## Hollow rotary table for utility meter workshops

Water and gas utilities buy together, by tender, for their meter workshops. Small indexing machines there turn a meter between test, marking and sealing stations. Cables and air hoses come up through the middle of the table. We need the hollow geared table, without its motor: 1,200 a year. Motors come under a separate contract, so any maker's must fit.

## What it must do
- Reduce 5:1, turn endlessly both ways, and reach 300 rpm at the table.
- Give 12 N·m at the table.
- Carry 12 kg, centred. Peaks, one at a time: 500 N along the axis, 1,100 N sideways at the table face, 8 N·m tilting.
- Free play: at most 0.1 mm at 100 mm radius.
- Pass a 25 mm bundle along the table axis and on past the motor.
- Trip the machine's slotted optical switch once a turn.
- Run 20,000 hours.

## What it must fit
- Motor: NEMA 23 stepper, 38.1 mm pilot, holes on a 47.14 mm square, 8 mm shaft up to 32 mm long.
- Machine seat: 85 mm wide, four M6 bolts on a 70 mm square, 5 mm dowels at (39, -29) and (-39, 29) from the table axis. The plate may be cut out elsewhere.
- Fixtures: 52 mm spigot, 3 mm long; six M4 screws and two 5 mm dowels on a 62.5 mm circle.
- Switch: two M2.5 screws, 14 mm apart.

## Limits, without motor
- 140 x 110 x 85 mm high, with everything that turns.
- Table face at most 40 mm above the seat.
- 1.5 kg.
- IP40, in a dry indoor workshop.
- A motor can be changed without resetting the gears.

## Cost
A mid-priced product. Buyers pay for accuracy and life, not for looks.

The designer's answer:

## What the loads come to

At 5:1, 12 N·m at the table needs 2.4 N·m at the input, or about 2.5 N·m with 5% lost. The hardest load on the bearing is not the 8 N·m tilt but the side force. It acts at the table face, 18.2 mm above the rollers I choose below, so it tilts them with 1,100 × 0.0182 = 20 N·m.

## Keeping the middle open

A motor on the table axis would block the cables, so it stands beside the axis. It hangs under the machine plate, because the table face may rise only 40 mm.

A toothed belt could link the axes. Pulleys of 16 and 80 teeth at 3 mm pitch, the larger 76.4 mm across, would barely fit the 85 mm seat. And with the axes 50 mm apart, only about four teeth of the small one share the belt's pull of 12/0.0382 = 314 N. One pair of gears does the job: 20 and 100 teeth, 44 mm between centres.

At 44 mm, the 60 mm square blocks that carry the motor stand 2.5 mm into the line of the 33 mm bore. That leaves 14 mm from the axis, enough for the 25 mm bundle. Clearing the whole bore takes 46.5 mm between centres and a 77.5 mm wheel. The chamber around it, about 80 mm, would leave no shoulder under the 80 mm outer seal, and an 85 mm seal would leave no side wall.

## One row of rollers under the fixture

Two 40 x 52 x 7 ball bearings, side by side, have 7 mm between centres. The 20 N·m would load each with 2.9 kN, and halving that costs another 7 mm of height. A single row of crossed rollers takes side, axial and tilting loads together: 40 rollers of 4 mm on a 52 mm circle.

The worst roller takes about 5 × 1,100/(40 × 0.71) = 194 N from the side force and 20/(10 × 0.026 × 0.71) = 108 N from the tilt. On a 2.5 mm line, 300 N gives √(300/2.5 × 115,000/(2π)) = 1,500 MPa. Hardened raceways stand about 4,000 MPa at rest.

The output ring is raceway, gear and table face in one piece, which saves joints and radial room. The hub is the fixed inner ring, so cables touch a wall that stands still. Both are 16MnCr5, turned from tube, case-hardened and ground. The case stops short of the threads, which stay soft.

A one-piece ring needs a way in for the rollers. A tilted roller is at most 5.5 mm across its corners, so a 6 mm radial hole admits it. The hole lies between the teeth and the outer seal's lip. A hardened plug closes it, and a 3 mm pin locks the plug. Raceway and plug are ground together, so the rollers meet no step.

## Teeth, and taking the play out

Helical teeth of 0.7 mm normal module and 17.34° fit the 44 mm exactly. They carry 12/0.0367 = 327 N around and 102 N of thrust. Contact stress is about 190 × 2.4 × √(327/(7 × 14.7) × 1.2) = 890 MPa. That is too much for unhardened steel over 20,000 hours, so both gears are case-hardened, for about 1,500 MPa. The roots see about 327/(7 × 0.7) × 4.4 = 294 MPa and, loaded both ways, stand about 600.

Fixed centres would not hold the play: an error of 0.04 mm opens the mesh by 2 × 0.38 × 0.04 = 0.03 mm, and the brief allows only 0.037 mm at the teeth in all. So the bearing block slides. Its tenon runs in a pocket with 0.04 mm of side play, and a set screw in the housing's tongue pushes it toward the wheel. Four screws in slots then lock it. The block starts 1.5 mm out, clear of the teeth, and can go 0.5 mm past nominal. The flanks are ground after hardening, 0.03 mm off each, which uses 0.18 mm of that.

## An input shaft without end float

On these teeth, 0.1 mm of end float is 0.1 × tan 17.34° = 0.031 mm of play at the wheel, most of the allowance. So the shaft runs in a matched pair of 7904AC bearings, back to back, with the preload ground in. A threaded retainer holds the outer rings and a lock nut the inner ones; nothing needs shimming.

The pinion overhangs the pair's middle by 17.5 mm, which puts about 350 × 28.6/22.2 = 450 N on the upper bearing. At 6.6 kN rating and 1,500 rpm that is about 35,000 hours, with thrust and preload still to be added.

The pinion is a separate piece, because a hob could not run out past the 20 mm shaft. Its 10 mm shank is pressed in with 0.03 mm of interference and holds about 37 N·m at a friction of 0.1.

## Gripping any maker's motor

The 42CrMo4 shaft ends in a slit 14 mm socket. A slit brass bush brings it down to 8 mm, and a clamp ring squeezes both with one M4 screw. At 4 N·m, which takes a screw of class 10.9 or better (the parts list names no class yet), it pulls 5 kN, and the hinge's leverage presses each half with 9.8 kN. The motor shaft holds 2 × 0.12 × 9.8 × 4 = 9 N·m against 2.5. A spring pin keeps ring and bush on the shaft while the screw is slack.

The key reaches that screw through two 8.5 mm holes in the adapter. IP40 must stop a 1 mm wire, so open holes would be 7.5 mm too wide. A rubber plug fills each, and its head stands 1 mm proud, so that a blade can lift it out. The head on the table's side stays 15.8 mm from the table axis, outside the 14 mm left for the bundle.

## Bodies from plate

Housing, bearing block and motor adapter are milled from 6061-T6 and anodised black, with their seats masked. At 1,200 a year a die-casting tool pays back slowly, and every seat would be machined anyway. Upright walls and open pockets suit the cutter.

## Cables and the home signal

A 45° ramp on the block's top edge leads the bundle past the motor. The table itself has no wiring. A bent stainless flag passes 3 mm above the housing's lobe, where the switch sits; its screws need low heads.

## Assembly and service

- Load the rollers, plug and pin the ring, and screw the hub to the housing from below.
- Build shaft, pinion and bearings into the block; slide it into mesh, set the play at the tightest tooth, and lock it.
- Press in the seals, fit clamp ring, bush and pin, then the adapter, its two plugs and the flag.

To change a motor, pull the plug from one key hole in the adapter, turn the table until the clamp screw meets that hole, slacken it, and undo four motor screws. The mesh stays as set. Once the new motor is clamped, the plug goes back in.

## Check against the brief

- **Ratio, endless turning:** met, 100/20 teeth and no stops.
- **300 rpm:** to be tested for heat at the seals.
- **12 N·m:** met by calculation in teeth, press fit and clamp. With 300 rpm it means 377 W, more than a usual NEMA 23 stepper gives, so expect one or the other. Whether both are needed at once must be asked of the buyer.
- **Payload and peaks:** met by calculation in the rollers and, for tilt, in the hub's screws. At the hub's foot the side force makes 28 N·m, or 470 N on the worst M3 screw, against about 2 kN of preload. Sideways it isn't shown: at a friction of 0.1 on the sealant, the screws hold 6 × 2 × 0.1 = 1.2 kN against 1.1 kN, and the hub's foot has 0.03 mm of play to shift in. It needs a closer fit.
- **Play:** 0.03 mm at the teeth is 0.08 mm at 100 mm radius. It depends on outside flank grinding; hobbed teeth alone will not hold it. To be tested on every table. The housing outgrows the gears, and about 17 K of warming uses up the rest, so the running temperature must be found before the setting is fixed.
- **Bundle:** met, 28 mm centred, or 27 mm with the bearing block slid fully in.
- **Home signal:** to be tested with the machine's own switch. The flag's arm leaves 9.4 mm of height for it, and its ears and screw heads must stay under 3 mm.
- **20,000 hours:** not shown yet for the input bearings, whose life must be worked out with thrust and preload; gears, grease, seals and rollers to be tested.
- **Size:** met. With the flag's sweep and a plug's head it is 124.4 x 98.9 x 74.2 mm, and the face is 32.2 mm above the seat.
- **Mass:** met at about 1.3 kg by calculation, to be confirmed by weighing.
- **IP40:** met with a motor fitted and both plugs in. The gear case is sealed, and the motor closes the clamp's chamber from below. In the key holes, 8.5 mm plugs in 8.5 mm holes leave no gap for a 1 mm wire.
- **Motor change:** met where the machine plate is at most 25 mm thick; a thicker one covers the key holes. The buyer has yet to give its thickness.
- **Interfaces:** met on the product's side, with the brief's hole patterns, a 38.15 mm bore for the pilot and 32.5 mm of depth for the shaft. A 3 mm fixture spigot clears the fixed hub by 0.2 mm. Beside the motor block, two machine bolts have only 2 mm to its flank, so the plate's rim is thin there, and the cut-out's clearance thins it further. This stays open until the buyer confirms that the plate can hold those bolts.
- **Cost:** not costed; pieces and outside grinding must be priced before release.

Two trade-offs remain. Each hardened plug belongs to its own ring and cannot be swapped. The gears also drive backward, so only the motor holds the table; if it must also stand still without power, which is a question for the buyer, it needs a brake.

design.py (build123d, millimetres) builds the pieces and their assembly, and ends with product, the parts list, where each made piece names the folder of its shop programs. Its other words: bodies: what moves as one, the first standing still; joins: how the copies of a body hold; joints: a tree, each at 0 in the pose drawn; couples: gears, screws, belts and cables; order: each copy with the way it comes from, and how far; show: about six seconds of the product at work; stands: false if it is held, hung or bolted down; mounted: what a wall, door or bench holds; part_of: the larger machine; carries: the load of its use; yearly: how many are made in a year; spec: the ratings, loads, sizes and flows of such a product; turn: leaves its place by turning; aside: pushed off its place meanwhile; tools: tool points with their payload. Part 1 of 2:

FILE: design.py
"""Hollow rotary table, 85 mm frame, 5:1, for a NEMA 23 stepper.

A pinion on the motor axis drives helical teeth on the output ring. The ring is also the outer
ring of a crossed roller bearing, whose inner ring is the hollow hub screwed to the housing.
"""
import math

from build123d import *


# ---- Layout; heights from the motor face
OFFSET = 44  # between table axis and input axis
ADAPTER_H = 22
BLOCK_H = 20
MOUNT_Z = ADAPTER_H + BLOCK_H  # the housing's mounting face
RACE_Z = 56  # middle plane of the crossed rollers; their loading hole lies above the wheel and below the outer seal's track
HUB_TOP_Z = 71
FACE_Z = 74.2  # output face
BORE = 33
TABLE_ANGLE = 237  # where the flag points
EDGE = 0.3  # edge break
LEAD = 0.5  # lead-in of seats and spigots
MOUTH = 0.2  # chamfer of small holes
RELIEF_W, RELIEF_DEPTH = 1.5, 0.3  # run-out for the grinding wheel at a shoulder

# ---- Screws, by thread diameter
PITCH = {2.5: 0.45, 3: 0.5, 4: 0.7}
CORE = {2.5: 2.05, 3: 2.5, 4: 3.3}
CLEARANCE = {2.5: 2.9, 3: 3.4, 4: 4.5}
HEAD = {2.5: (4.5, 2), 3: (5.5, 2.5), 4: (7, 3)}  # ISO 4762: diameter, key
DRILL_POINT = 140
RUN_OUT = 1.75  # pitches of core hole under a blind thread
FINE_PITCH = 1  # of the lock nut and the bearing retainer
KNURL_TEETH, KNURL_DEPTH = 24, 0.1  # on the heads of the flag's screws

# ---- Pins
PIN_D, PIN_TIGHT = 3, 0.02  # ISO 2338, pressed into reamed holes
CLOCK_PIN_L, CLOCK_HOLE_D, CLOCK_HOLE_DEPTH = 8, 3.1, 4.5  # one clocks the hub and one the adapter
HUB_PIN_AT, ADAPTER_PIN_AT = (20, 0), (-24.5, 24.5)

# ---- Helical pair
MODULE = 0.7  # normal
PINION_TEETH, WHEEL_TEETH = 20, 100
PRESSURE_ANGLE = 20
# After hardening, both gears go out to a gear grinder, which trues their flanks to the raceway and to the shank, to grade 5.
# The run-out that is left swings the backlash by 0.02; set to 0.01 at the tightest tooth, it is 0.03 at most: 2.8 arc-minutes.
# This shop has no gear grinder, so the teeth are drawn as hobbed; the set screw takes up what is ground off
BACKLASH = 0.015  # taken off each gear
FLANK_STOCK, FLANK_GRADE = 0.03, 5  # ground off each flank and root; ISO 1328
FLANK_TAKE_UP = 2 * FLANK_STOCK / math.sin(math.radians(PRESSURE_ANGLE))  # of centre distance; the tips are ground to suit
RATIO = WHEEL_TEETH / PINION_TEETH
HELIX = math.degrees(math.acos(MODULE * (PINION_TEETH + WHEEL_TEETH) / (2 * OFFSET)))  # right hand on the wheel
WHEEL_TIP_D = 2 * OFFSET * RATIO / (RATIO + 1) + 2 * MODULE
PINION_TIP_D = 2 * OFFSET / (RATIO + 1) + 2 * MODULE
WHEEL_W, PINION_W = 7, 8.5
MESH_Z = 49  # middle of the wheel's face
PINION_ANGLE = 90 + 180 / PINION_TEETH - RATIO * (TABLE_ANGLE - 270)

# ---- Housing; heights from its mounting face
FRAME = 85
CORNER_R = 5
FLANGE_H = 11
CASE_D, CASE_H = 91, 22
LOBE_D, LOBE_Y, LOBE_BLEND = 26, -47, 8
DECK_EDGE_D = CASE_D + 5  # the chamfer of the flange runs out here, short of the gear case
BOLT_SQUARE, BOLT_D, BOLT_ROOM_D = 70, 6.5, 12
DOWEL_D = 5  # H7, in the base and in the output face
BASE_DOWELS = [(39, -29), (-39, 29)]
PAD, PAD_R, PAD_H = 20, 5, 0.5
SENSOR_M = 2.5
LOBE_HOLES, LOBE_THREAD = [(-7, -48.5), (7, -48.5)], 4  # for countersunk or pan-head screws: the flag passes 3 above the lobe
END_HOLES_X, END_HOLES_H, END_THREAD = (-9.5, 9.5), 12, 3.5
CHAMBER_D, FLOOR_H = 76, 3  # room for the wheel
BOSS_D, BOSS_H = 51.6, 8.5  # carries the hub
HUB_SEAT_H = 6.5
PINION_ROOM_D, PINION_ROOM_H = 20, 13
HUB_SCREW_M, HUB_SCREW_L, HUB_SCREWS, HUB_SCREW_PCD = 3, 6, 6, 40
HUB_HEAD_W, HUB_HEAD_H = 6.2, 4  # the heads' pockets, open to the bore
SET_SCREW_M, SET_SCREW_L, SET_SCREW_H = 4, 8, 3.5

# ---- Motor-side blocks; x and y from the input axis
BLOCK = 60
RAMP = BORE / 2 - (OFFSET - BLOCK / 2)  # leads cables from the bore past the block's top edge at 45 degrees
TENON_W, TENON_BACK, TENON_FRONT, TENON_H, TENON_R = 40, -18, 2, 6, 4.5  # guides the backlash setting
TENON_PLAY, MESH_TRAVEL, MESH_SPARE = 0.04, 1.5, 0.3  # the block slides from clear of the wheel into mesh, with some to spare
MESH_CLOSE = 0.5  # it can go so much further in, for the ground flanks and the pieces' tolerances
POCKET_BACK, POCKET_FRONT, POCKET_H, POCKET_R = TENON_BACK - MESH_TRAVEL - MESH_SPARE, TENON_FRONT + MESH_CLOSE, TENON_H + 0.5, 4
THROAT_D = 28  # round the lock nut
STACK_SCREW_M, STACK_SCREW_L, STACK_THREAD = 4, 20, 7.7
BLOCK_SCREWS = [(-16, -24.5), (16, -24.5), (-24.5, 8), (24.5, 8)]
BLOCK_SLOT_W, BLOCK_SLOT_L = STACK_SCREW_M + 2 * MESH_SPARE, MESH_TRAVEL + MESH_CLOSE - 2 * MESH_SPARE  # the screws hold the block while it slides
BLOCK_SLOTS = [(x, y + (MESH_TRAVEL - MESH_CLOSE) / 2) for x, y in BLOCK_SCREWS]
BLOCK_HEAD_W, BLOCK_HEAD_H = 8.4, 7
BLOCK_WASHER_ID, BLOCK_WASHER_D, BLOCK_WASHER_T = 4.3, 8, 0.5  # ISO 7092
ADAPTER_SCREWS = [(x, y) for x in (-24.5, 24.5) for y in (-16.5, 16.5)]
ADAPTER_HEAD_D, ADAPTER_HEAD_H = 7.5, 8.5
SPIGOT_D, SPIGOT_H, SPIGOT_PLAY = 43, 5, 0.04
LIP = 1.5  # shoulder over the upper bearing
PILOT_D, PILOT_H = 38.15, 4  # takes the NEMA 23 pilot of 38.1
MOTOR_SQUARE, MOTOR_M, MOTOR_THREAD = 47.14, 4, 10  # NEMA 23 bolt pattern
KEY_HOLE_D, CLAMP_X, CLAMP_Z = 8.5, 14, 12
KEY_PLUG_L, KEY_PLUG_HEAD_D, KEY_PLUG_HEAD_T = 6, 10, 1  # closes a key hole, and comes out for a motor change

# ---- Input shaft and what sits on it
# The helical teeth would turn end float into backlash, so the shaft runs in a matched pair of angular contact bearings, back to back.
# Their 70 N of preload is ground in by their maker and lifts off at 200 N, twice the teeth's thrust. Nothing is measured or adjusted:
# the retainer (20 N m) clamps the outer rings to the block's lip, and the lock nut (10 N m) the inner rings to the shaft's collar.
BEARING_D, BEARING_OD, BEARING_W = 20, 37, 9  # 7904AC-2RZ DB; journal js5, seat JS6
BEARING_PITCH, BEARING_BALL, BEARING_BALLS, BEARING_GAP = 28.5, 4.76, 14, 3
PAIR_Z = MOUNT_Z - LIP - BEARING_W  # where the two bearings meet
PAIR_BOTTOM, PAIR_TOP = PAIR_Z - BEARING_W, PAIR_Z + BEARING_W
RETAINER_M, RETAINER_ID, RETAINER_W, RETAINER_SPARE = 39, 32, 4.5, 0.7  # it could go so much further, and bears on the ring alone
NUT_OD, NUT_H = 27, 3.5  # M20 x 1
KEY_SLOT_W, KEY_SLOT_DEPTH = 3, 1.3  # four in the nut and four in the retainer, for a castellated socket
THREAD_RELIEF_W, RETAINER_RELIEF_D, NUT_RELIEF_D = 1.5 * FINE_PITCH, RETAINER_M + 0.3, BEARING_D - 1.5
SOCKET_Z, SOCKET_D, SOCKET_DEPTH, SLEEVE_D = 6, 14, 26.5, 19
SLIT_W, SLIT_L, GRIP_L = 1, 13.5, 7  # the clamp bears on the first half of the fingers only, so that they are free to close
SLIT_END_D = 2  # the slits end in round holes, short of the collar
COLLAR_D, COLLAR_W = 24, 2.5
SHAFT_GAP = 1  # the shaft's end runs so far under the wheel; a narrow bearing pair lifts it by up to 0.5
PINION_MESH_H = SHAFT_GAP + WHEEL_W / 2  # from the pinion's shoulder to the middle of the mesh
PINION_Z = MESH_Z - PINION_MESH_H
SHANK_D, SHANK_L, SHANK_TIGHT = 10, 12, 0.03  # both ground
SWELL = SHANK_TIGHT * SHANK_D / BEARING_D  # the upper journal is ground so much under size, and the pinion swells it to js5
MOTOR_SHAFT_D = 8  # NEMA 23 shaft, to 32 long
BUSH_L, BUSH_FLANGE_D, BUSH_FLANGE_T, BUSH_SLIT, BUSH_PLAY = 26, 17, 1, 1.5, 0.01
CLAMP_D, CLAMP_W, CLAMP_SLIT, CLAMP_PLAY = 36, 10, 1.5, 0.02
CLAMP_FLAT, CLAMP_HINGE_X, CLAMP_HINGE_D = 16.5, 11.5, 2.5  # the flat lightens the side opposite the slit
CLAMP_SCREW_M, CLAMP_SCREW_L, CLAMP_SEAT, CLAMP_HEAD_D = 4, 12, 5, 7.5  # at 4 N m, the dry motor shaft slips at 9 N m or more
# One pin, tight in the clamp ring and free in sleeve and bush, keeps both on the shaft while the screw is slack,
# with their slits in line; the ring turns with the shaft, so turning the table brings the screw to a key hole.
CLAMP_PIN_D, CLAMP_PIN_L, CLAMP_PIN_WALL, CLAMP_PIN_HOLE_D = 2, 12, 0.4, 2.5  # ISO 8752

# ---- Crossed roller bearing; heights from the rollers' middle plane
ROLLER_D, ROLLER_L, ROLLERS, ROLLER_PCD = 4, 3.8, 40, 52  # their grade is picked for a light preload
VEE = ROLLER_D / math.sqrt(2)  # from the rollers' centre to each root of the raceways
ROOT_W, ROOT_DEPTH = 1, 0.2  # run-out in the raceways' roots
RACE_GAP = 1  # between hub and ring, on the radius
RING_D, RING_BORE = 70, ROLLER_PCD + RACE_GAP
RING_BOTTOM, WHEEL_TOP, RING_TOP = MESH_Z - WHEEL_W / 2 - RACE_Z, MESH_Z + WHEEL_W / 2 - RACE_Z, FACE_Z - RACE_Z
RECESS_D = 52  # H7, centres the fixture and seats the inner seal
LAND_D, LAND_BOTTOM, LAND_TOP, LAND_R = 48, 6.5, 9, 0.8  # shoulder under the inner seal
FACE_PCD, FACE_HOLES, FACE_M, FACE_THREAD, FACE_DOWEL_DEPTH = 62.5, 6, 4, 8.5, 6.5
PLUG_ANGLE = 240  # from the flag
# The plug is seated and pinned before the raceway is ground, and ground with it; from then on it stays with its own ring.
PLUG_D, PLUG_PLAY, PLUG_SET_BACK = 6, 0.005, 0.15  # its ends lie under the ring's bore and rim
PLUG_HEAD_D, PLUG_SINK = 6.3, 0.4  # its head stops in the hole's countersink
PLUG_SLOT_W, PLUG_SLOT_DEPTH, PLUG_HOOK_D = 1, 0.7, 1.5  # a blade sets it level, and a hook draws it out
PIN_R = 32
PIN_L, PIN_OVER, PIN_GUIDE_D = 24, 0.01, 3.02  # hardened, p6: guided by the ring's soft top, tight in the hard part and the plug
CASE_TOP = 7.5  # the ring is case-hardened below this, so that its threads stay soft
HUB_D, HUB_FLANGE_D, HUB_FLANGE = 40, ROLLER_PCD - RACE_GAP, (-4.5, 5.5)
HUB_BOTTOM, HUB_TOP = MOUNT_Z + HUB_SEAT_H - RACE_Z, HUB_TOP_Z - RACE_Z
HUB_FOOT_D, HUB_FOOT_PLAY, HUB_THREAD = 47, 0.03, 4.3  # the case begins above the threads, 0.9 short of the raceway

# ---- Seals, type TC
OUTER_SEAL_D, SEAL_W = 80, 5
OUTER_NOTCHES, INNER_NOTCHES, NOTCH_ANGLE = 15, 9, 18

# ---- Home flag; heights from its screws
FLAG_T, FLAG_BEND_R = 0.6, 0.6
FLAG_W, FLAG_REACH, FLAG_TOP, FLAG_DROP = 7, 49.3, 7, 7  # just under the output face, clear of a wide fixture
FOOT_H, FOOT_END, FOOT_BEND_R, FOOT_CORNER_R = 5, 3.2, 3, 1
FLAG_SCREW_Z, FLAG_SCREW_ANGLE = 67, 13.5
FLAG_M, FLAG_SCREW_L, FLAG_THREAD = 2.5, 5, 4.5
WASHER_D, WASHER_T = 3.9, 0.65  # GB/T 93

UP = (Align.CENTER, Align.CENTER, Align.MIN)
DOWN = (Align.CENTER, Align.CENTER, Align.MAX)


def polar(r, angle):
    return r * math.cos(math.radians(angle)), r * math.sin(math.radians(angle))


def on_tongue(points):
    """Points about the input axis, as the housing sees them."""
    return [(x, y - OFFSET) for x, y in points]


def point_length(d):
    return d / 2 / math.tan(math.radians(DRILL_POINT / 2))


def band(inner_d, outer_d, bottom, top, mode=Mode.ADD):
    """A rectangle of a half section that is being sketched."""
    with Locations((inner_d / 2, bottom)):
        Rectangle((outer_d - inner_d) / 2, top - bottom, align=Align.MIN, mode=mode)


def corners(sketch, *places):
    """The corners of a half section at (diameter, height)."""
    return [sketch.vertices().sort_by_distance((d / 2, z, 0))[0] for d, z in places]


def hole_shape(*steps, mouth=EDGE, point=True):
    """A hole from z = 0 down, in steps of (diameter, depth), with a chamfered mouth and the drill's point."""
    first, last = steps[0], steps[-1]
    outline, top = [(0, 0), (first[0] / 2 + mouth, 0)], mouth
    for d, depth in steps:
        outline += [(d / 2, -top), (d / 2, -depth)]
        top = depth
    outline.append((0, -last[1] - point * point_length(last[0])))
    with BuildPart(mode=Mode.PRIVATE) as hole:
        with BuildSketch(Plane.XZ):
            Polygon(*dict.fromkeys(outline), align=None)
        revolve(axis=Axis.Z)
    return hole.part


def tapped(m, depth):
    return hole_shape((m, depth), (CORE[m], depth + RUN_OUT * PITCH[m]), mouth=MOUTH)


def pin_seat():
    """Reamed as deep as half a clocking pin, which stops on the step."""
    return hole_shape((PIN_D - PIN_TIGHT, CLOCK_PIN_L / 2), (PIN_D - 0.2, CLOCK_PIN_L / 2 + 0.6))


def through(d, depth):
    return hole_shape((d, depth), point=False)


def tooth_gaps(teeth, width, hand):
    """All that the hob cuts from a blank about z = 0; a tooth points along +x at mid-face."""
    helix = math.radians(HELIX)
    pitch_r = MODULE * teeth / math.cos(helix) / 2
    pressure = math.atan(math.tan(math.radians(PRESSURE_ANGLE)) / math.cos(helix))
    base_r, root_r, outer_r = pitch_r * math.cos(pressure), pitch_r - 1.25 * MODULE, pitch_r + 1.1 * MODULE
    foot_r = max(base_r, pitch_r - MODULE)

    def half_tooth(r):
        roll = math.acos(base_r / r)
        return math.degrees(math.pi / (2 * teeth) - BACKLASH / (2 * pitch_r) + math.tan(pressure) - pressure - math.tan(roll) + roll)

    radii = [foot_r + (outer_r - foot_r) * k / 4 for k in range(5)]
    length, step = width + 2 * LEAD, 360 / teeth
    twist = hand * math.degrees(length * math.tan(helix) / pitch_r)
    with BuildSketch(Plane.XY.offset(-length / 2), mode=Mode.PRIVATE) as gaps:
        with BuildLine():
            for middle in (k * step - twist / 2 for k in range(teeth)):
                rising = [polar(r, middle - half_tooth(r)) for r in radii]
                falling = [polar(r, middle + half_tooth(r)) for r in reversed(radii)]
                Spline(rising)
                Line(rising[-1], falling[0])
                Spline(falling)
                ThreePointArc(falling[-1], polar(root_r, middle + step / 2), polar(foot_r, middle + step - half_tooth(foot_r)))
        Circle(outer_r + MODULE)
        make_face(mode=Mode.SUBTRACT)
    return Solid.extrude_linear_with_rotation(gaps.sketch.face(), (0, 0, 0), (0, 0, length), twist)


def raceway(side, run_out=True):
    """Half section of a 90 degree raceway with its run-out; side 1 is the outer one, -1 the inner."""
    r = ROLLER_PCD / 2
    with BuildSketch(mode=Mode.PRIVATE) as vee:
        Polygon((r - VEE, 0), (r, -VEE), (r + VEE, 0), (r, VEE), align=None)
        if run_out:
            with Locations((r + side * (VEE + ROOT_DEPTH) / 2, 0)):
                Rectangle(VEE + ROOT_DEPTH, ROOT_W)
    return vee.sketch


# ---- Outlines that the milled pieces share with their programs

def flange_outline():
    with BuildSketch(mode=Mode.PRIVATE) as outline:
        Rectangle(FRAME, FRAME)
        with Locations((0, -OFFSET)):
            Rectangle(BLOCK, BLOCK)
        fillet(outline.vertices(), CORNER_R)
    return outline.sketch


def case_outline():
    with BuildSketch(mode=Mode.PRIVATE) as outline:
        Circle(CASE_D / 2)
        with Locations((0, FRAME / 2)):
            Rectangle(FRAME, 2 * FRAME, align=(Align.CENTER, Align.MAX), mode=Mode.INTERSECT)
        with Locations((0, LOBE_Y)):
            Circle(LOBE_D / 2)
        fillet(outline.vertices().sort_by_distance((0, LOBE_Y, 0))[:2], LOBE_BLEND)
        with GridLocations(BOLT_SQUARE, BOLT_SQUARE, 2, 2):
            Circle(BOLT_ROOM_D / 2, mode=Mode.SUBTRACT)
    return outline.sketch


def relief_outline():
    """The underside between the two corner pads and the tongue's pad."""
    with BuildSketch(mode=Mode.PRIVATE) as outline:
        with Locations((0, PAD - FRAME / 2)):
            Rectangle(FRAME + PAD, FRAME - PAD / 2, align=(Align.CENTER, Align.MIN))
        with Locations((-FRAME / 2, FRAME / 2), (FRAME / 2, FRAME / 2)):
            RectangleRounded(2 * PAD, 2 * PAD, PAD_R, mode=Mode.SUBTRACT)
    return outline.sketch


def block_outline():
    with BuildSketch(mode=Mode.PRIVATE) as outline:
        RectangleRounded(BLOCK, BLOCK, CORNER_R)
    return outline.sketch


def tenon_outline():
    with BuildSketch(mode=Mode.PRIVATE) as outline:
        with Locations((0, TENON_BACK)):
            RectangleRounded(TENON_W - TENON_PLAY, TENON_FRONT - TENON_BACK, TENON_R, align=(Align.CENTER, Align.MIN))
    return outline.sketch


def pocket_outline():
    with BuildSketch(mode=Mode.PRIVATE) as outline:
        with Locations((0, POCKET_BACK - OFFSET)):
            RectangleRounded(TENON_W, POCKET_FRONT - POCKET_BACK, POCKET_R, align=(Align.CENTER, Align.MIN))
        with Locations((0, -OFFSET)):
            Circle(THROAT_D / 2)
    return outline.sketch


HUB_SCREW_ANGLES = [90 + 360 * k / HUB_SCREWS for k in range(HUB_SCREWS)]
HUB_SCREW_POINTS = [polar(HUB_SCREW_PCD / 2, a) for a in HUB_SCREW_ANGLES]
FACE_POINTS = [polar(FACE_PCD / 2, 360 * (k + 0.5) / FACE_HOLES) for k in range(FACE_HOLES)]
FACE_DOWELS = [(FACE_PCD / 2, 0), (-FACE_PCD / 2, 0)]
BOLT_POINTS = [(x * BOLT_SQUARE / 2, y * BOLT_SQUARE / 2) for x, y in ((-1, -1), (1, -1), (1, 1), (-1, 1))]
MOTOR_POINTS = [(x * MOTOR_SQUARE / 2, y * MOTOR_SQUARE / 2) for x, y in ((-1, -1), (1, -1), (1, 1), (-1, 1))]
TONGUE_END = -OFFSET - BLOCK / 2
FLIP = Location((0, 0, 0), (180, 0, 0))


def radial(r, angle, z):
    """A place on a round face about z, its own z pointing outward."""
    return Rot(0, 0, angle) * Pos(r, 0, z) * Rot(0, 90, 0)


def facing(x, y, z, way):
    """A place whose own z points along +y (way 1) or -y (way -1)."""
    return Pos(x, y, z) * Rot(-90 * way, 0, 0)


# ---- Made pieces

def make_housing():
    """Origin: the table axis at the mounting face."""
    with BuildPart() as housing:
        extrude(flange_outline(), FLANGE_H)
        chamfer(housing.edges().group_by(Axis.Z)[-1], EDGE)
        with BuildSketch(Plane.XY.offset(FLANGE_H)):
            add(flange_outline())
            Circle(DECK_EDGE_D / 2, mode=Mode.INTERSECT)
        extrude(amount=-EDGE)
        extrude(case_outline(), CASE_H)
        chamfer(housing.faces().sort_by(Axis.Z)[-1].edges() + housing.faces().sort_by(Axis.Z)[0].edges(), EDGE)
        extrude(relief_outline(), PAD_H, mode=Mode.SUBTRACT)
        # seal seat, wheel chamber, hub seat and bore
        with BuildSketch(Plane.XZ) as room:
            band(0, OUTER_SEAL_D, CASE_H - SEAL_W, CASE_H)
            band(0, CHAMBER_D, BOSS_H, CASE_H)
            band(BOSS_D, CHAMBER_D, FLOOR_H, BOSS_H)
            band(0, HUB_FOOT_D, HUB_SEAT_H, BOSS_H)
            band(0, BORE, 0, HUB_SEAT_H)
        revolve(axis=Axis.Z, mode=Mode.SUBTRACT)
        for d, z in ((OUTER_SEAL_D, CASE_H), (HUB_FOOT_D, BOSS_H)):
            with Locations((0, 0, z)):
                add(through(d, 2 * EDGE), mode=Mode.SUBTRACT)
        with Locations(Pos(0, 0, PAD_H) * FLIP):
            add(through(BORE, 2 * EDGE), mode=Mode.SUBTRACT)
        with Locations((*HUB_PIN_AT, HUB_SEAT_H)):
            add(pin_seat(), mode=Mode.SUBTRACT)
        # from below: the tenon's pocket, the pinion's room, the block's and the hub's screws
        extrude(pocket_outline(), POCKET_H, mode=Mode.SUBTRACT)
        chamfer(housing.faces().sort_by(Axis.Z)[:3].sort_by(Axis.Y)[0].inner_wires()[0].edges(), EDGE)
        with Locations((0, -OFFSET)):
            Cylinder(PINION_ROOM_D / 2, PINION_ROOM_H, align=UP, mode=Mode.SUBTRACT)
        with Locations([Pos(p) * FLIP for p in on_tongue(BLOCK_SCREWS)]):
            add(tapped(STACK_SCREW_M, STACK_THREAD), mode=Mode.SUBTRACT)
        with BuildSketch():
            with PolarLocations(HUB_SCREW_PCD / 4, HUB_SCREWS, HUB_SCREW_ANGLES[0]):
                SlotCenterToCenter(HUB_SCREW_PCD / 2, HUB_HEAD_W)
        extrude(amount=HUB_HEAD_H, mode=Mode.SUBTRACT)
        with Locations(HUB_SCREW_POINTS):
            Cylinder(CLEARANCE[HUB_SCREW_M] / 2, HUB_SEAT_H, align=UP, mode=Mode.SUBTRACT)
        # to the machine: four bolts and two dowels
        with Locations([(*p, FLANGE_H) for p in BOLT_POINTS]):
            add(through(BOLT_D, FLANGE_H), mode=Mode.SUBTRACT)
        with Locations([(*p, FLANGE_H) for p in BASE_DOWELS]):
            add(hole_shape((DOWEL_D, FLANGE_H), mouth=MOUTH, point=False), mode=Mode.SUBTRACT)
        # two seats for a home switch, and the set screw that closes the mesh
        with Locations([(*p, CASE_H) for p in LOBE_HOLES]):
            add(tapped(SENSOR_M, LOBE_THREAD), mode=Mode.SUBTRACT)
        with Locations([facing(x, FRAME / 2, END_HOLES_H, 1) for x in END_HOLES_X]):
            add(tapped(SENSOR_M, END_THREAD), mode=Mode.SUBTRACT)
        with Locations(facing(0, TONGUE_END, SET_SCREW_H, -1)):
            add(hole_shape((SET_SCREW_M, BLOCK / 2 + POCKET_BACK + 1), mouth=MOUTH, point=False), mode=Mode.SUBTRACT)
    return housing.part


SEAT_START = PAIR_BOTTOM + RETAINER_SPARE - ADAPTER_H
RETAINER_THREAD_END = SEAT_START - THREAD_RELIEF_W


def make_bearing_block():
    """Origin: the input axis at the joint with the adapter."""
    with BuildPart() as block:
        extrude(block_outline(), BLOCK_H)
        chamfer(block.edges().filter_by(Plane.XY), EDGE)
        extrude(Pos(0, 0, BLOCK_H) * tenon_outline(), TENON_H)
        Cylinder((SPIGOT_D - SPIGOT_PLAY) / 2, SPIGOT_H, align=DOWN)
        chamfer(block.edges().group_by(Axis.Z)[0] + block.edges().group_by(Axis.Z)[-1], EDGE)
        # the retainer's thread and its relief, the bearings' seat, and the throat
        with BuildSketch(Plane.XZ):
            band(0, RETAINER_RELIEF_D, RETAINER_THREAD_END, SEAT_START)
            band(0, THROAT_D, 0, BLOCK_H + TENON_H)
        revolve(axis=Axis.Z, mode=Mode.SUBTRACT)
        with Locations(Pos(0, 0, -SPIGOT_H) * FLIP):
            add(hole_shape((RETAINER_M, SPIGOT_H + RETAINER_THREAD_END), mouth=MOUTH, point=False), mode=Mode.SUBTRACT)
        with Locations(Pos(0, 0, SEAT_START) * FLIP):
            add(through(BEARING_OD, BLOCK_H - LIP - SEAT_START), mode=Mode.SUBTRACT)
        with Locations((0, OFFSET, BLOCK_H)):
            Cone(BORE / 2 - RAMP - EDGE, BORE / 2, RAMP + EDGE, align=DOWN, mode=Mode.SUBTRACT)
        for width, depth in ((BLOCK_HEAD_W, BLOCK_HEAD_H), (BLOCK_SLOT_W, BLOCK_H)):
            with BuildSketch():
                with Locations(BLOCK_SLOTS):
                    SlotCenterToCenter(BLOCK_SLOT_L, width, rotation=90)
            extrude(amount=depth, mode=Mode.SUBTRACT)
        with Locations([Pos(p) * FLIP for p in ADAPTER_SCREWS]):
            add(tapped(STACK_SCREW_M, STACK_THREAD), mode=Mode.SUBTRACT)
        with Locations(Pos(ADAPTER_PIN_AT) * FLIP):
            add(pin_seat(), mode=Mode.SUBTRACT)
    return block.part


def make_motor_adapter():
    """Origin: the input axis at the motor face, which is NEMA 23."""
    with BuildPart() as adapter:
        extrude(block_outline(), ADAPTER_H)
        with Locations((0, 0, ADAPTER_H)):
            add(hole_shape((SPIGOT_D, ADAPTER_H - PILOT_H), (PILOT_D, ADAPTER_H), mouth=0, point=False), mode=Mode.SUBTRACT)
        chamfer(adapter.edges().group_by(Axis.Z)[0] + adapter.edges().group_by(Axis.Z)[-1], EDGE)
        with Locations([Pos(p) * FLIP for p in MOTOR_POINTS]):
            add(tapped(MOTOR_M, MOTOR_THREAD), mode=Mode.SUBTRACT)
        with Locations([Pos(p) * FLIP for p in ADAPTER_SCREWS]):
            add(hole_shape((ADAPTER_HEAD_D, ADAPTER_HEAD_H), (CLEARANCE[STACK_SCREW_M], ADAPTER_H), mouth=0, point=False), mode=Mode.SUBTRACT)
        with Locations((*ADAPTER_PIN_AT, ADAPTER_H)):
            add(hole_shape((CLOCK_HOLE_D, CLOCK_HOLE_DEPTH)), mode=Mode.SUBTRACT)
        # key holes to the clamp screw, half a turn apart
        with Locations([facing(way * CLAMP_X, way * BLOCK / 2, CLAMP_Z, way) for way in (-1, 1)]):
            add(hole_shape((KEY_HOLE_D, BLOCK / 2 - CLAMP_SEAT), mouth=MOUTH), mode=Mode.SUBTRACT)
    return adapter.part


def make_output_ring():
    """Output face, outer raceway and wheel in one. Origin: the table axis at the rollers' middle plane; the flag sits at +x."""
    with BuildPart() as ring:
        with BuildSketch(Plane.XZ) as half:
            band(RING_BORE, WHEEL_TIP_D, RING_BOTTOM, WHEEL_TOP)
            band(RING_BORE, RING_D, WHEEL_TOP, LAND_BOTTOM)
            band(LAND_D, RING_D, LAND_BOTTOM, LAND_TOP)
            band(RECESS_D, RING_D, LAND_TOP, RING_TOP)
            band(RING_D - 2 * RELIEF_DEPTH, RING_D, WHEEL_TOP, WHEEL_TOP + RELIEF_W, Mode.SUBTRACT)
            band(RECESS_D, RECESS_D + 2 * RELIEF_DEPTH, LAND_TOP, LAND_TOP + RELIEF_W, Mode.SUBTRACT)
            add(raceway(1), mode=Mode.SUBTRACT)
            fillet(corners(half, (RING_BORE, LAND_BOTTOM)), LAND_R)
            chamfer(corners(half, (RING_D, RING_TOP), (RING_BORE, RING_BOTTOM)), LEAD)
            chamfer(corners(half, (RECESS_D, RING_TOP), (WHEEL_TIP_D, RING_BOTTOM), (WHEEL_TIP_D, WHEEL_TOP)), EDGE)
        revolve(axis=Axis.Z)
        with Locations([(*p, RING_TOP) for p in FACE_POINTS]):
            add(hole_shape((FACE_M, FACE_THREAD), (CORE[FACE_M], FACE_THREAD + RUN_OUT * PITCH[FACE_M]), mouth=LEAD), mode=Mode.SUBTRACT)
        with Locations([(*p, RING_TOP) for p in FACE_DOWELS]):
            add(hole_shape((DOWEL_D, FACE_DOWEL_DEPTH), mouth=LEAD), mode=Mode.SUBTRACT)
        with Locations([radial(RING_D / 2, side * FLAG_SCREW_ANGLE, FLAG_SCREW_Z - RACE_Z) for side in (-1, 1)]):
            add(tapped(FLAG_M, FLAG_THREAD), mode=Mode.SUBTRACT)
        # loading hole for the rollers, and the hole of the pin that locks its plug
        with Locations(radial(RING_D / 2, PLUG_ANGLE, 0)):
            add(hole_shape((PLUG_D, (RING_D - ROLLER_PCD) / 2), mouth=PLUG_SINK, point=False), mode=Mode.SUBTRACT)
        with Locations((*polar(PIN_R, PLUG_ANGLE), RING_TOP)):
            add(hole_shape((PIN_GUIDE_D, RING_TOP - CASE_TOP), (PIN_D, RING_TOP - RING_BOTTOM), mouth=MOUTH, point=False), mode=Mode.SUBTRACT)
        with Locations((0, 0, MESH_Z - RACE_Z)):
            add(tooth_gaps(WHEEL_TEETH, WHEEL_W, 1), mode=Mode.SUBTRACT)
    return ring.part


def make_hub():
    """Fixed inner ring. Origin: the table axis at the rollers' middle plane."""
    with BuildPart() as hub:
        with BuildSketch(Plane.XZ) as half:
            band(BORE, HUB_FOOT_D - HUB_FOOT_PLAY, HUB_BOTTOM, HUB_FLANGE[0])
            band(BORE, HUB_FLANGE_D, *HUB_FLANGE)
            band(BORE, HUB_D, HUB_FLANGE[1], HUB_TOP)
            band(HUB_FOOT_D - 2 * RELIEF_DEPTH, HUB_FOOT_D, HUB_FLANGE[0] - ROOT_W, HUB_FLANGE[0], Mode.SUBTRACT)
            band(HUB_D - 2 * RELIEF_DEPTH, HUB_D, HUB_FLANGE[1], HUB_FLANGE[1] + RELIEF_W, Mode.SUBTRACT)
            add(raceway(-1), mode=Mode.SUBTRACT)
            chamfer(corners(half, (BORE, HUB_TOP), (HUB_D, HUB_TOP)), LEAD)
            chamfer(corners(half, (BORE, HUB_BOTTOM), (HUB_FOOT_D, HUB_BOTTOM), *[(HUB_FLANGE_D, z) for z in HUB_FLANGE]), EDGE)
        revolve(axis=Axis.Z)
        with Locations([Pos(*p, HUB_BOTTOM) * FLIP for p in HUB_SCREW_POINTS]):
            add(tapped(HUB_SCREW_M, HUB_THREAD), mode=Mode.SUBTRACT)
        with Locations(Pos(*HUB_PIN_AT, HUB_BOTTOM) * FLIP):
            add(hole_shape((CLOCK_HOLE_D, CLOCK_HOLE_DEPTH)), mode=Mode.SUBTRACT)
    return hub.part


PLUG_TIP, PLUG_END = RING_BORE / 2 + PLUG_SET_BACK, RING_D / 2 - PLUG_SET_BACK
PLUG_NECK = RING_D / 2 - PLUG_SINK - PLUG_PLAY / 2  # where its head begins, and where the head has its full size
PLUG_HEAD = PLUG_NECK + (PLUG_HEAD_D - PLUG_D + PLUG_PLAY) / 2
RUN_OUT_R = ROLLER_PCD / 2 + VEE + ROOT_DEPTH


def make_loading_plug():
    """Closes the loading hole, flush with the outer raceway. Origin: that of the ring, the plug along +x."""
    r = (PLUG_D - PLUG_PLAY) / 2
    with BuildPart() as plug:
        with BuildSketch():
            Polygon((PLUG_TIP, 0), (PLUG_END, 0), (PLUG_END, PLUG_HEAD_D / 2), (PLUG_HEAD, PLUG_HEAD_D / 2), (PLUG_NECK, r),
                    (PLUG_TIP + EDGE, r), (PLUG_TIP, r - EDGE), align=None)
        revolve(axis=Axis.X)
        with Locations((RUN_OUT_R, 0)):
            Box(PLUG_D, 2 * PLUG_D, ROOT_W, align=(Align.MAX, Align.CENTER, Align.CENTER), mode=Mode.SUBTRACT)
        with BuildSketch(Plane.XZ):
            add(raceway(1, run_out=False))
        revolve(axis=Axis.Z, mode=Mode.SUBTRACT)
        with Locations([Pos(PIN_R, 0) * side * Pos(0, 0, r) for side in (Location(), FLIP)]):
            add(hole_shape((PIN_D, r), mouth=MOUTH, point=False), mode=Mode.SUBTRACT)
        with Locations(radial(PLUG_END, 0, 0)):
            Box(PLUG_SLOT_W, 2 * PLUG_D, 2 * PLUG_SLOT_DEPTH, mode=Mode.SUBTRACT)
            Hole(PLUG_HOOK_D / 2, PLUG_END - PIN_R)
    return plug.part


def make_pinion():
    """Origin: its axis at the shoulder under the teeth."""
    with BuildPart() as pinion:
        with BuildSketch(Plane.XZ) as half:
            band(0, PINION_TIP_D, 0, PINION_W)
            band(0, SHANK_D - 2 * RELIEF_DEPTH, -RELIEF_W, 0)
            band(0, SHANK_D + SHANK_TIGHT, -SHANK_L, -RELIEF_W)
            chamfer(corners(half, (SHANK_D, -SHANK_L)), LEAD)
            chamfer(corners(half, (PINION_TIP_D, PINION_W)), EDGE)
        revolve(axis=Axis.Z)
        with Locations((0, 0, PINION_MESH_H)):
            add(tooth_gaps(PINION_TEETH, 2 * PINION_MESH_H, -1), mode=Mode.SUBTRACT)
    return pinion.part


SLEEVE_L = CLAMP_Z + CLAMP_W / 2 - EDGE - SOCKET_Z  # the clamp ring's chamfer stops on the cone at the fingers' root
CLAMP_PIN_H = CLAMP_Z - SOCKET_Z
COLLAR_TOP, PAIR_H = PAIR_BOTTOM - SOCKET_Z, PAIR_Z - SOCKET_Z
NUT_THREAD_START = PAIR_TOP + LEAD - SOCKET_Z
JOURNAL_END = NUT_THREAD_START - THREAD_RELIEF_W
SHAFT_L = PINION_Z - SOCKET_Z


def make_input_shaft():
    """Origin: its axis at the mouth of the socket."""
    with BuildPart() as shaft:
        with BuildSketch(Plane.XZ) as half:
            band(SOCKET_D, SLEEVE_D, 0, SLEEVE_L)
            band(SHANK_D, BEARING_D, SLEEVE_L, SHAFT_L)
            Polygon((SLEEVE_D / 2, SLEEVE_L), (BEARING_D / 2, SLEEVE_L), (BEARING_D / 2, SLEEVE_L + LEAD), align=None, mode=Mode.SUBTRACT)
            band(SHANK_D, COLLAR_D, COLLAR_TOP - COLLAR_W, COLLAR_TOP)
            band(0, SOCKET_D, 0, SOCKET_DEPTH, Mode.SUBTRACT)
            band(SLEEVE_D - 2 * RELIEF_DEPTH, SLEEVE_D, GRIP_L, SLEEVE_L, Mode.SUBTRACT)
            band(BEARING_D - 2 * RELIEF_DEPTH, BEARING_D, COLLAR_TOP, COLLAR_TOP + RELIEF_W, Mode.SUBTRACT)
            band(BEARING_D - SWELL, BEARING_D, PAIR_H, JOURNAL_END, Mode.SUBTRACT)
            band(NUT_RELIEF_D, BEARING_D, JOURNAL_END, NUT_THREAD_START, Mode.SUBTRACT)
            chamfer(corners(half, (SOCKET_D, 0), (SLEEVE_D, 0), (COLLAR_D, COLLAR_TOP - COLLAR_W), (COLLAR_D, COLLAR_TOP), (SHANK_D, SHAFT_L)), EDGE)
            chamfer(corners(half, (BEARING_D, SHAFT_L)), LEAD)
        revolve(axis=Axis.Z)
        for angle in (0, 90):
            Box(COLLAR_D, SLIT_W, SLIT_L - SLIT_END_D / 2, rotation=(0, 0, angle), align=UP, mode=Mode.SUBTRACT)
            with Locations(radial(0, angle, SLIT_L - SLIT_END_D / 2)):
                Cylinder(SLIT_END_D / 2, COLLAR_D, mode=Mode.SUBTRACT)
        with Locations(facing(0, 0, CLAMP_PIN_H, -1)):
            Cylinder(CLAMP_PIN_HOLE_D / 2, SLEEVE_D, align=UP, mode=Mode.SUBTRACT)
    return shaft.part


def make_reducing_bush():
    """Origin: its axis at the face of the flange that meets the shaft."""
    with BuildPart() as bush:
        with BuildSketch(Plane.XZ) as half:
            band(MOTOR_SHAFT_D, BUSH_FLANGE_D, -BUSH_FLANGE_T, 0)
            band(MOTOR_SHAFT_D, SOCKET_D - BUSH_PLAY, 0, BUSH_L)
            chamfer(corners(half, (MOTOR_SHAFT_D, -BUSH_FLANGE_T), (SOCKET_D, BUSH_L)), LEAD)
        revolve(axis=Axis.Z)
        Box(BUSH_FLANGE_D, BUSH_SLIT, 3 * BUSH_L, align=(Align.MAX, Align.CENTER, Align.CENTER), mode=Mode.SUBTRACT)
        with Locations(facing(0, 0, CLAMP_PIN_H, -1)):
            Cylinder(CLAMP_PIN_HOLE_D / 2, SOCKET_D, align=UP, mode=Mode.SUBTRACT)
    return bush.part


def make_clamp_ring():
    """Origin: its centre; the slit lies at -x."""
    with BuildPart() as clamp:
        Cylinder(CLAMP_D / 2, CLAMP_W)
        Hole((SLEEVE_D + CLAMP_PLAY) / 2)
        chamfer(clamp.edges().filter_by(GeomType.CIRCLE), EDGE)
        split(bisect_by=Plane.YZ.offset(CLAMP_FLAT), keep=Keep.BOTTOM)
        with BuildSketch():
            with Locations((CLAMP_HINGE_X, 0)):
                Circle(CLAMP_HINGE_D / 2)
                Rectangle(CLAMP_D, CLAMP_SLIT, align=(Align.MAX, Align.CENTER))
        extrude(amount=CLAMP_W, both=True, mode=Mode.SUBTRACT)
        reach = CLAMP_D / 2
        with Locations(facing(-CLAMP_X, -reach, 0, -1)):
            add(hole_shape((CLAMP_HEAD_D, reach - CLAMP_SEAT), (CLEARANCE[CLAMP_SCREW_M], reach), (CLAMP_SCREW_M, 2 * reach), mouth=0), mode=Mode.SUBTRACT)
        with Locations(facing(0, -reach, 0, -1)):
            add(through(CLAMP_PIN_D, reach), mode=Mode.SUBTRACT)
    return clamp.part


def make_bearing_retainer():
    """Screws into the block's spigot. Origin: its axis at the face that bears on the lower outer ring."""
    with BuildPart() as retainer:
        with BuildSketch(Plane.XZ) as half:
            band(RETAINER_ID, RETAINER_M, -RETAINER_W, 0)
            chamfer(corners(half, (RETAINER_M, 0)), LEAD)
            chamfer(corners(half, (RETAINER_ID, 0)), EDGE)
        revolve(axis=Axis.Z)
        with Locations((0, 0, -RETAINER_W)), PolarLocations(RETAINER_M / 2, 4):
            Box(RETAINER_M / 2, KEY_SLOT_W, KEY_SLOT_DEPTH, align=UP, mode=Mode.SUBTRACT)
    return retainer.part


FOOT_KNEE = RING_D / 2 * math.tan(math.radians(FLAG_SCREW_ANGLE / 2))  # from the middle to each bend, and from there to the screw


def make_home_flag():
    """Origin: the table axis at the height of the screws; the flag points along +x."""
    r = RING_D / 2
    with BuildPart() as flag:
        # foot: three flats that lie on the rim, one under the arm and one under each screw
        with BuildSketch(Plane.XY.offset(-FOOT_H / 2)):
            with BuildLine():
                ends = [Vector(r, side * FOOT_END).rotate(Axis.Z, side * FLAG_SCREW_ANGLE) for side in (-1, 1)]
                FilletPolyline(ends[0], (r, -FOOT_KNEE), (r, FOOT_KNEE), ends[1], radius=FOOT_BEND_R)
                offset(amount=FLAG_T, side=Side.RIGHT)
            make_face()
        extrude(amount=FOOT_H, dir=(0, 0, 1))
        fillet(flag.edges().filter_by(lambda edge: abs(edge.length - FLAG_T) < 1e-3), FOOT_CORNER_R)
        # arm: up the rim, outward, and down through the switch's slot
        with BuildSketch(Plane.XZ):
            with BuildLine():
                FilletPolyline((r, 0), (r, FLAG_TOP), (FLAG_REACH, FLAG_TOP), (FLAG_REACH, FLAG_TOP - FLAG_DROP), radius=FLAG_BEND_R + FLAG_T)
                offset(amount=FLAG_T, side=Side.RIGHT)
            make_face()
        extrude(amount=FLAG_W / 2, both=True)
        with Locations([radial(r, side * FLAG_SCREW_ANGLE, 0) for side in (-1, 1)]):
            Cylinder(CLEARANCE[FLAG_M] / 2, 4 * FLAG_T, mode=Mode.SUBTRACT)
    return flag.part


# ---- Bought pieces

def make_cap_screw(m, length, knurled=False):
    head_d, key = HEAD[m]
    with BuildPart() as screw:
        with BuildSketch(Plane.XZ) as half:
            band(0, head_d, 0, m)
            band(0, m, -length, 0)
            chamfer(corners(half, (head_d, m), (m, -length)), 0.1 * m)
        revolve(axis=Axis.Z)
        with BuildSketch(Plane.XY.offset(m)):
            RegularPolygon(key / 2, 6, major_radius=False)
        extrude(amount=-0.55 * m, mode=Mode.SUBTRACT)
        if knurled:
            with BuildSketch(Plane.XY.offset(m)):
                with PolarLocations(head_d / 2, KNURL_TEETH):
                    RegularPolygon(KNURL_DEPTH, 4)
            extrude(amount=-0.8 * m, mode=Mode.SUBTRACT)
    return screw.part


def make_set_screw():
    with BuildPart() as screw:
        Cylinder(SET_SCREW_M / 2, SET_SCREW_L, align=DOWN)
        chamfer(screw.edges().sort_by(Axis.Z)[0], LEAD)
        with BuildSketch():
            RegularPolygon(SET_SCREW_M / 4, 6, major_radius=False)
        extrude(amount=-0.75 * SET_SCREW_M, mode=Mode.SUBTRACT)
    return screw.part


def make_spring_washer():
    with BuildPart() as washer:
        Cylinder(WASHER_D / 2, WASHER_T, align=UP)
        Hole(FLAG_M / 2 + 0.05)
        Box(WASHER_D, WASHER_T / 2, 3 * WASHER_T, align=(Align.MIN, Align.CENTER, Align.CENTER), mode=Mode.SUBTRACT)
    return washer.part


def make_block_washer():
    with BuildPart() as washer:
        Cylinder(BLOCK_WASHER_D / 2, BLOCK_WASHER_T, align=UP)
        Hole(BLOCK_WASHER_ID / 2)
    return washer.part


def make_pin(length, d=PIN_D):
    with BuildPart() as pin:
        Cylinder(d / 2, length, align=UP)
        chamfer(pin.edges().filter_by(GeomType.CIRCLE), EDGE)
    return pin.part


def make_spring_pin():
    """As pressed in, from z = 0 down."""
    with BuildPart() as pin:
        Cylinder(CLAMP_PIN_D / 2, CLAMP_PIN_L, align=DOWN)
        chamfer(pin.edges().filter_by(GeomType.CIRCLE), CLAMP_PIN_WALL / 2)
        Hole(CLAMP_PIN_D / 2 - CLAMP_PIN_WALL)
        Box(CLAMP_PIN_D, CLAMP_PIN_WALL / 2, CLAMP_PIN_L, align=(Align.MIN, Align.CENTER, Align.MAX), mode=Mode.SUBTRACT)
    return pin.part


def make_lock_nut():
    with BuildPart() as nut:
        Cylinder(NUT_OD / 2, NUT_H, align=UP)
        chamfer(nut.edges().filter_by(GeomType.CIRCLE), EDGE)
        Hole(BEARING_D / 2)
        with PolarLocations(NUT_OD / 2, 4):
            Box(2 * KEY_SLOT_DEPTH, KEY_SLOT_W, NUT_H, align=UP, mode=Mode.SUBTRACT)
    return nut.part


def make_key_plug():
    """Its head on z = 0, the shank below."""
    with BuildPart() as plug:
        Cylinder(KEY_HOLE_D / 2, KEY_PLUG_L, align=DOWN)
        chamfer(plug.edges().sort_by(Axis.Z)[0], LEAD)
        Cylinder(KEY_PLUG_HEAD_D / 2, KEY_PLUG_HEAD_T, align=UP)
    return plug.part


def make_roller():
    with BuildPart() as roller:
        Cylinder(ROLLER_D / 2, ROLLER_L)
        chamfer(roller.edges().filter_by(GeomType.CIRCLE), 0.2)
    return roller.part


def make_seal(shaft_d, bore_d, notches):
    """Double-lip shaft seal: its back on z = 0, the sprung lip toward the grease at -z."""
    r, outer, w = shaft_d / 2, bore_d / 2, SEAL_W
    case = [(outer - 1.2, -0.2), (outer - 1, 0), (outer - 0.3, 0), (outer, -0.4), (outer, 0.5 - w), (outer - 0.3, -w), (outer - 1.2, -w), (outer - 1.3, -1.3)]
    lips = [(1.5, -1.3), (1.3, -2), (1.5, -2.5), (1.5, -4.2), (0.9, -4.2), (0, -3.2), (0.8, -1.4), (0.8, -1), (0, -0.5), (0, -0.2), (0.8, -0.3), (1, 0), (1.6, 0), (1.8, -0.2)]
    with BuildPart() as seal:
        with BuildSketch(Plane.XZ):
            Polygon(*reversed(case + [(r + x, z) for x, z in lips]), align=None)
            with Locations((r + 1.6, -3.2)):
                Circle(0.5)  # garter spring
        revolve(axis=Axis.Z)
        with PolarLocations((r + outer + 0.6) / 2, notches, NOTCH_ANGLE):
            Box(outer - r - 3.2, 1.5, 1.2, mode=Mode.SUBTRACT)  # left by the pins that hold the steel case in the mould
    return seal.part


def make_bearing_ring(inner_d, outer_d, outer=False):
    """Its back on z = 0. The outer ring has one low shoulder, and carries the seals."""
    low_d = BEARING_PITCH + BEARING_BALL - 0.2
    with BuildPart() as ring:
        with BuildSketch(Plane.XZ) as half:
            band(inner_d, outer_d, 0, BEARING_W)
            chamfer(half.vertices(), EDGE)
            with Locations((BEARING_PITCH / 2, BEARING_W / 2)):
                Circle(BEARING_BALL / 2 + 0.02, mode=Mode.SUBTRACT)
            if outer:
                band(0, low_d, BEARING_W / 2, BEARING_W, Mode.SUBTRACT)
                for z in (LEAD, BEARING_W - 2 * LEAD):
                    band(BEARING_PITCH - BEARING_GAP + 0.2, low_d, z, z + LEAD)
        revolve(axis=Axis.Z)
    return ring.part


def make_bearing_balls():
    """The balls in their cage."""
    with BuildPart() as balls:
        with BuildSketch(Plane.XZ):
            with Locations((BEARING_PITCH / 2, BEARING_W / 2)):
                Rectangle(BEARING_GAP / 2, BEARING_BALL / 4)
        revolve(axis=Axis.Z)
        with Locations((0, 0, BEARING_W / 2)), PolarLocations(BEARING_PITCH / 2, BEARING_BALLS):
            Sphere(BEARING_BALL / 2)
    return balls.part


def on_input(z, x=0, y=0):
    return Pos(x, y - OFFSET, z)

TABLE = Location((0, 0, RACE_Z), (0, 0, TABLE_ANGLE))
LOADING = TABLE * Rot(0, 0, PLUG_ANGLE)
ROLLER_ANGLES = [360 * k / ROLLERS - 180 for k in range(1, ROLLERS + 1)]  # from the loading hole
BEARING_PLACES = (on_input(PAIR_Z), on_input(PAIR_Z) * FLIP)

if __name__ == "__main__":
    roller, washer, clock_pin = make_roller(), make_spring_washer(), make_pin(CLOCK_PIN_L)
    outer_ring = make_bearing_ring(BEARING_PITCH + BEARING_GAP, BEARING_OD, outer=True)
    inner_ring = make_bearing_ring(BEARING_D, BEARING_PITCH - BEARING_GAP)
    balls = make_bearing_balls()
    hub_screw = make_cap_screw(HUB_SCREW_M, HUB_SCREW_L)
    stack_screw = make_cap_screw(STACK_SCREW_M, STACK_SCREW_L)
    flag_screw = make_cap_screw(FLAG_M, FLAG_SCREW_L, knurled=True)
    block_washer, key_plug = make_block_washer(), make_key_plug()
    block_seats = [on_input(ADAPTER_H + BLOCK_HEAD_H, *p) * FLIP for p in BLOCK_SCREWS]
    flag_seats = [TABLE * radial(RING_D / 2 + FLAG_T, side * FLAG_SCREW_ANGLE, FLAG_SCREW_Z - RACE_Z) for side in (-1, 1)]
    assembly = Compound(children=[
        Pos(0, 0, MOUNT_Z) * make_housing(),  # Housing-1
        on_input(ADAPTER_H) * make_bearing_block(),  # Bearing block-1
        on_input(0) * make_motor_adapter(),  # Motor adapter-1
        Pos(0, 0, RACE_Z) * make_hub(),  # Hub-1
        TABLE * make_output_ring(),  # Output ring-1
        *[LOADING * Rot(0, 0, a) * Pos(ROLLER_PCD / 2, 0, 0) * Rot(0, 45 * (-1) ** k, 0) * roller for k, a in enumerate(ROLLER_ANGLES)],  # Roller
        LOADING * make_loading_plug(),  # Loading plug-1
        LOADING * Pos(PIN_R, 0, RING_TOP - PIN_L) * make_pin(PIN_L, PIN_D + PIN_OVER),  # Plug pin-1
        Pos(*HUB_PIN_AT, MOUNT_Z + HUB_SEAT_H - CLOCK_PIN_L / 2) * clock_pin,  # Clocking pin-1
        on_input(ADAPTER_H - CLOCK_PIN_L / 2, *ADAPTER_PIN_AT) * clock_pin,  # Clocking pin-2
        Pos(0, 0, MOUNT_Z + CASE_H) * make_seal(RING_D, OUTER_SEAL_D, OUTER_NOTCHES),  # Outer seal-1
        Pos(0, 0, RACE_Z + LAND_TOP + SEAL_W) * make_seal(HUB_D, RECESS_D, INNER_NOTCHES),  # Inner seal-1
        TABLE * Pos(0, 0, FLAG_SCREW_Z - RACE_Z) * make_home_flag(),  # Home flag-1
        *[seat * washer for seat in flag_seats],  # Spring washer
        *[seat * Pos(0, 0, WASHER_T) * flag_screw for seat in flag_seats],  # Flag screw
        *[Pos(*p, MOUNT_Z + HUB_HEAD_H) * FLIP * hub_screw for p in HUB_SCREW_POINTS],  # Hub screw
        on_input(SOCKET_Z) * make_input_shaft(),  # Input shaft-1
        on_input(PINION_Z) * Rot(0, 0, PINION_ANGLE) * make_pinion(),  # Pinion-1
        *[place * outer_ring for place in BEARING_PLACES],  # Bearing outer ring
        *[place * inner_ring for place in BEARING_PLACES],  # Bearing inner ring
        *[place * balls for place in BEARING_PLACES],  # Bearing balls
        on_input(PAIR_BOTTOM) * make_bearing_retainer(),  # Bearing retainer-1
        on_input(PAIR_TOP) * make_lock_nut(),  # Lock nut-1
        on_input(SOCKET_Z) * make_reducing_bush(),  # Reducing bush-1
        on_input(CLAMP_Z) * make_clamp_ring(),  # Clamp ring-1
        facing(0, -OFFSET - CLAMP_D / 2, CLAMP_Z, -1) * make_spring_pin(),  # Clamp pin-1
        facing(-CLAMP_X, -OFFSET - CLAMP_SEAT, CLAMP_Z, -1) * make_cap_screw(CLAMP_SCREW_M, CLAMP_SCREW_L),  # Clamp screw-1
        facing(0, TENON_BACK - OFFSET - SET_SCREW_L, MOUNT_Z + SET_SCREW_H, -1) * make_set_screw(),  # Mesh set screw-1
        *[seat * block_washer for seat in block_seats],  # Block washer
        *[seat * Pos(0, 0, BLOCK_WASHER_T) * stack_screw for seat in block_seats],  # Block screw
        *[on_input(ADAPTER_HEAD_H, *p) * FLIP * stack_screw for p in ADAPTER_SCREWS],  # Adapter screw
        *[facing(way * CLAMP_X, way * BLOCK / 2 - OFFSET, CLAMP_Z, way) * key_plug for way in (-1, 1)],  # Key plug
    ])


def copies(name, count):
    return [f"{name}-{k}" for k in range(1, count + 1)]


def bearing(k):
    return [f"Bearing {part}-{k}" for part in ("outer ring", "inner ring", "balls")]


def fine_thread(male, d, bottom, top):
    return [{"male": male, "d": d, "pitch": FINE_PITCH, "from": [0, 0, bottom], "to": [0, 0, top]}]


CARTRIDGE = ["Bearing block-1", "Clocking pin-2", *bearing(1), *bearing(2), "Bearing retainer-1", "Input shaft-1", "Pinion-1", "Lock nut-1"]
Z, BELOW = [0, 0, 1], [0, 0, -1]
LOADING_WAY = [*polar(1, TABLE_ANGLE + PLUG_ANGLE), 0]
FLAG_SCREW_WAYS = [(1, TABLE_ANGLE - FLAG_SCREW_ANGLE), (2, TABLE_ANGLE + FLAG_SCREW_ANGLE)]
ANODISED = {"material": "aluminium 6061-T6", "finish": "#26272e anodised aluminium"}
GROUND = {"material": "case-hardening steel 16MnCr5", "finish": "ground steel"}
BALL_BEARING = {"bought": "angular contact ball bearing 7904AC-2RZ, matched pair DB with light preload, 20 x 37 x 9, 6.6 kN", "material": "bearing steel", "finish": "ground steel"}
SEAL = {"material": "rubber NBR", "finish": "black rubber"}

product = {
    "name": "Hollow rotary table, 85 mm frame, 5:1",
    "yearly": 1200,
    "pieces": {
        "Housing": {"folder": "housing", **ANODISED},
        "Bearing block": {"folder": "bearing_block", **ANODISED, "threads": fine_thread(False, RETAINER_M, -SPIGOT_H, RETAINER_THREAD_END)},
        "Motor adapter": {"folder": "motor_adapter", **ANODISED},
        "Output ring": {"folder": "output_ring", **GROUND},
        "Hub": {"folder": "hub", **GROUND},
        "Loading plug": {"folder": "loading_plug", "material": "bearing steel 100Cr6", "finish": "ground steel"},
        "Pinion": {"folder": "pinion", **GROUND, "finish": "steel"},
        "Input shaft": {"folder": "input_shaft", "material": "alloy steel 42CrMo4", "finish": "steel", "threads": fine_thread(True, BEARING_D, NUT_THREAD_START, SHAFT_L)},
        "Reducing bush": {"folder": "reducing_bush", "material": "brass C360", "finish": "brass"},
        "Clamp ring": {"folder": "clamp_ring", "material": "alloy steel 42CrMo4", "finish": "blackened steel"},
        "Bearing retainer": {"folder": "bearing_retainer", "material": "steel C45", "finish": "blackened steel", "threads": fine_thread(True, RETAINER_M, -RETAINER_W, 0)},
        "Home flag": {"folder": "home_flag", "material": "stainless steel 304", "finish": "stainless steel"},
        "Roller": {"bought": "cylindrical roller 4 x 3.8 for crossed roller bearings, 60 HRC, graded in steps of 0.002", "material": "bearing steel", "finish": "ground steel", "grams": 0.37},
        "Outer seal": {"bought": "rotary shaft seal TC 70 x 80 x 5, nbr", **SEAL, "grams": 12},
        "Inner seal": {"bought": "rotary shaft seal TC 40 x 52 x 5, nbr", **SEAL, "grams": 8},
        "Key plug": {"bought": "rubber push-in plug for 8.5 mm hole, 6 long, head 10 x 1, nbr", **SEAL, "grams": 0.5},
        "Bearing outer ring": {**BALL_BEARING, "grams": 16},
        "Bearing inner ring": {**BALL_BEARING, "grams": 12},
        "Bearing balls": {**BALL_BEARING, "grams": 7},
        "Lock nut": {"bought": "slotted lock nut M20x1, 4 slots, 27 x 3.5, steel", "material": "steel", "finish": "blackened steel", "grams": 6.6, "threads": fine_thread(False, BEARING_D, 0, NUT_H)},
        "Plug pin": {"bought": "hardened dowel pin 3 p6 x 24, steel, 58 HRC", "material": "hardened steel", "finish": "ground steel", "grams": 1.3},
        "Clamp pin": {"bought": "slotted spring pin ISO 8752 2 x 12, heavy duty, 2.82 kN", "material": "spring steel", "finish": "oiled spring steel", "grams": 0.18},
        "Block washer": {"bought": "small plain washer ISO 7092 M4, 4.3 x 8 x 0.5, 300 HV", "material": "steel", "finish": "blackened steel", "grams": 0.14},
        "Clocking pin": {"bought": "ISO2338 3x8"},
        "Hub screw": {"bought": "ISO4762 M3x6", "finish": "blackened steel"},
        "Block screw": {"bought": "ISO4762 M4x20", "finish": "blackened steel"},
        "Adapter screw": {"bought": "ISO4762 M4x20", "finish": "blackened steel"},
        "Clamp screw": {"bought": "ISO4762 M4x12", "finish": "blackened steel"},
        "Mesh set screw": {"bought": "ISO4026 M4x8", "finish": "blackened steel"},
        "Flag screw": {"bought": "ISO4762 M2.5x5", "finish": "stainless steel"},
        "Spring washer": {"bought": "spring lock washer M2.5, GB/T 93, square section, 2.6 x 3.9 x 0.65", "material": "stainless steel", "finish": "stainless steel", "grams": 0.03},
    },
    "bodies": {
        "frame": ["Housing-1"],
        "table": ["Output ring-1", "Loading plug-1", "Plug pin-1", "Inner seal-1", "Home flag-1", *copies("Spring washer", 2), *copies("Flag screw", 2)],
        "input": ["Input shaft-1", "Pinion-1", *copies("Bearing inner ring", 2), "Lock nut-1", "Reducing bush-1", "Clamp ring-1", "Clamp pin-1", "Clamp screw-1"],
    },
    # Lock nut, retainer and the hub's, block's, adapter's and set screws go in with threadlocker, the hub's foot and the block's top with a non-setting sealant,
    # and teeth and rollers run in one fill of grease; none of these is listed as a piece or a join
    "joins": [
        ["Pinion-1", "Input shaft-1", "press"],
        ["Plug pin-1", "Output ring-1", "press"],
        ["Plug pin-1", "Loading plug-1", "press"],
        ["Clamp pin-1", "Clamp ring-1", "press"],
        ["Clocking pin-1", "Housing-1", "press"],
        ["Clocking pin-2", "Bearing block-1", "press"],
        ["Outer seal-1", "Housing-1", "press"],
        ["Inner seal-1", "Output ring-1", "press"],
        *[[ring, "Input shaft-1", "press"] for ring in copies("Bearing inner ring", 2)],
        *[[ring, "Bearing block-1", "press"] for ring in copies("Bearing outer ring", 2)],
        *[[plug, "Motor adapter-1", "press"] for plug in copies("Key plug", 2)],
        ["Clamp ring-1", "Input shaft-1", "clamp"],
        ["Reducing bush-1", "Input shaft-1", "clamp"],
    ],
    # Sold without motor, brake or sensor: no drives, boards or cables. Both axes are endless.
    # The block's slide into mesh is set once and then locked by its four screws, so it stands in the frame, not as a joint
    "joints": [
        {"name": "input", "type": "hinge", "on": "frame", "moves": "input", "at": [0, -OFFSET, PAIR_Z], "axis": Z},
        {"name": "table", "type": "hinge", "on": "frame", "moves": "table", "at": [0, 0, RACE_Z], "axis": Z},
    ],
    "couples": [{"follows": "table", "drive": "input", "ratio": -1 / RATIO, "between": ["Output ring-1", "Pinion-1"]}],
    "tools": [{"on": "Output ring-1", "at": [0, 0, FACE_Z], "payload_kg": 12}],
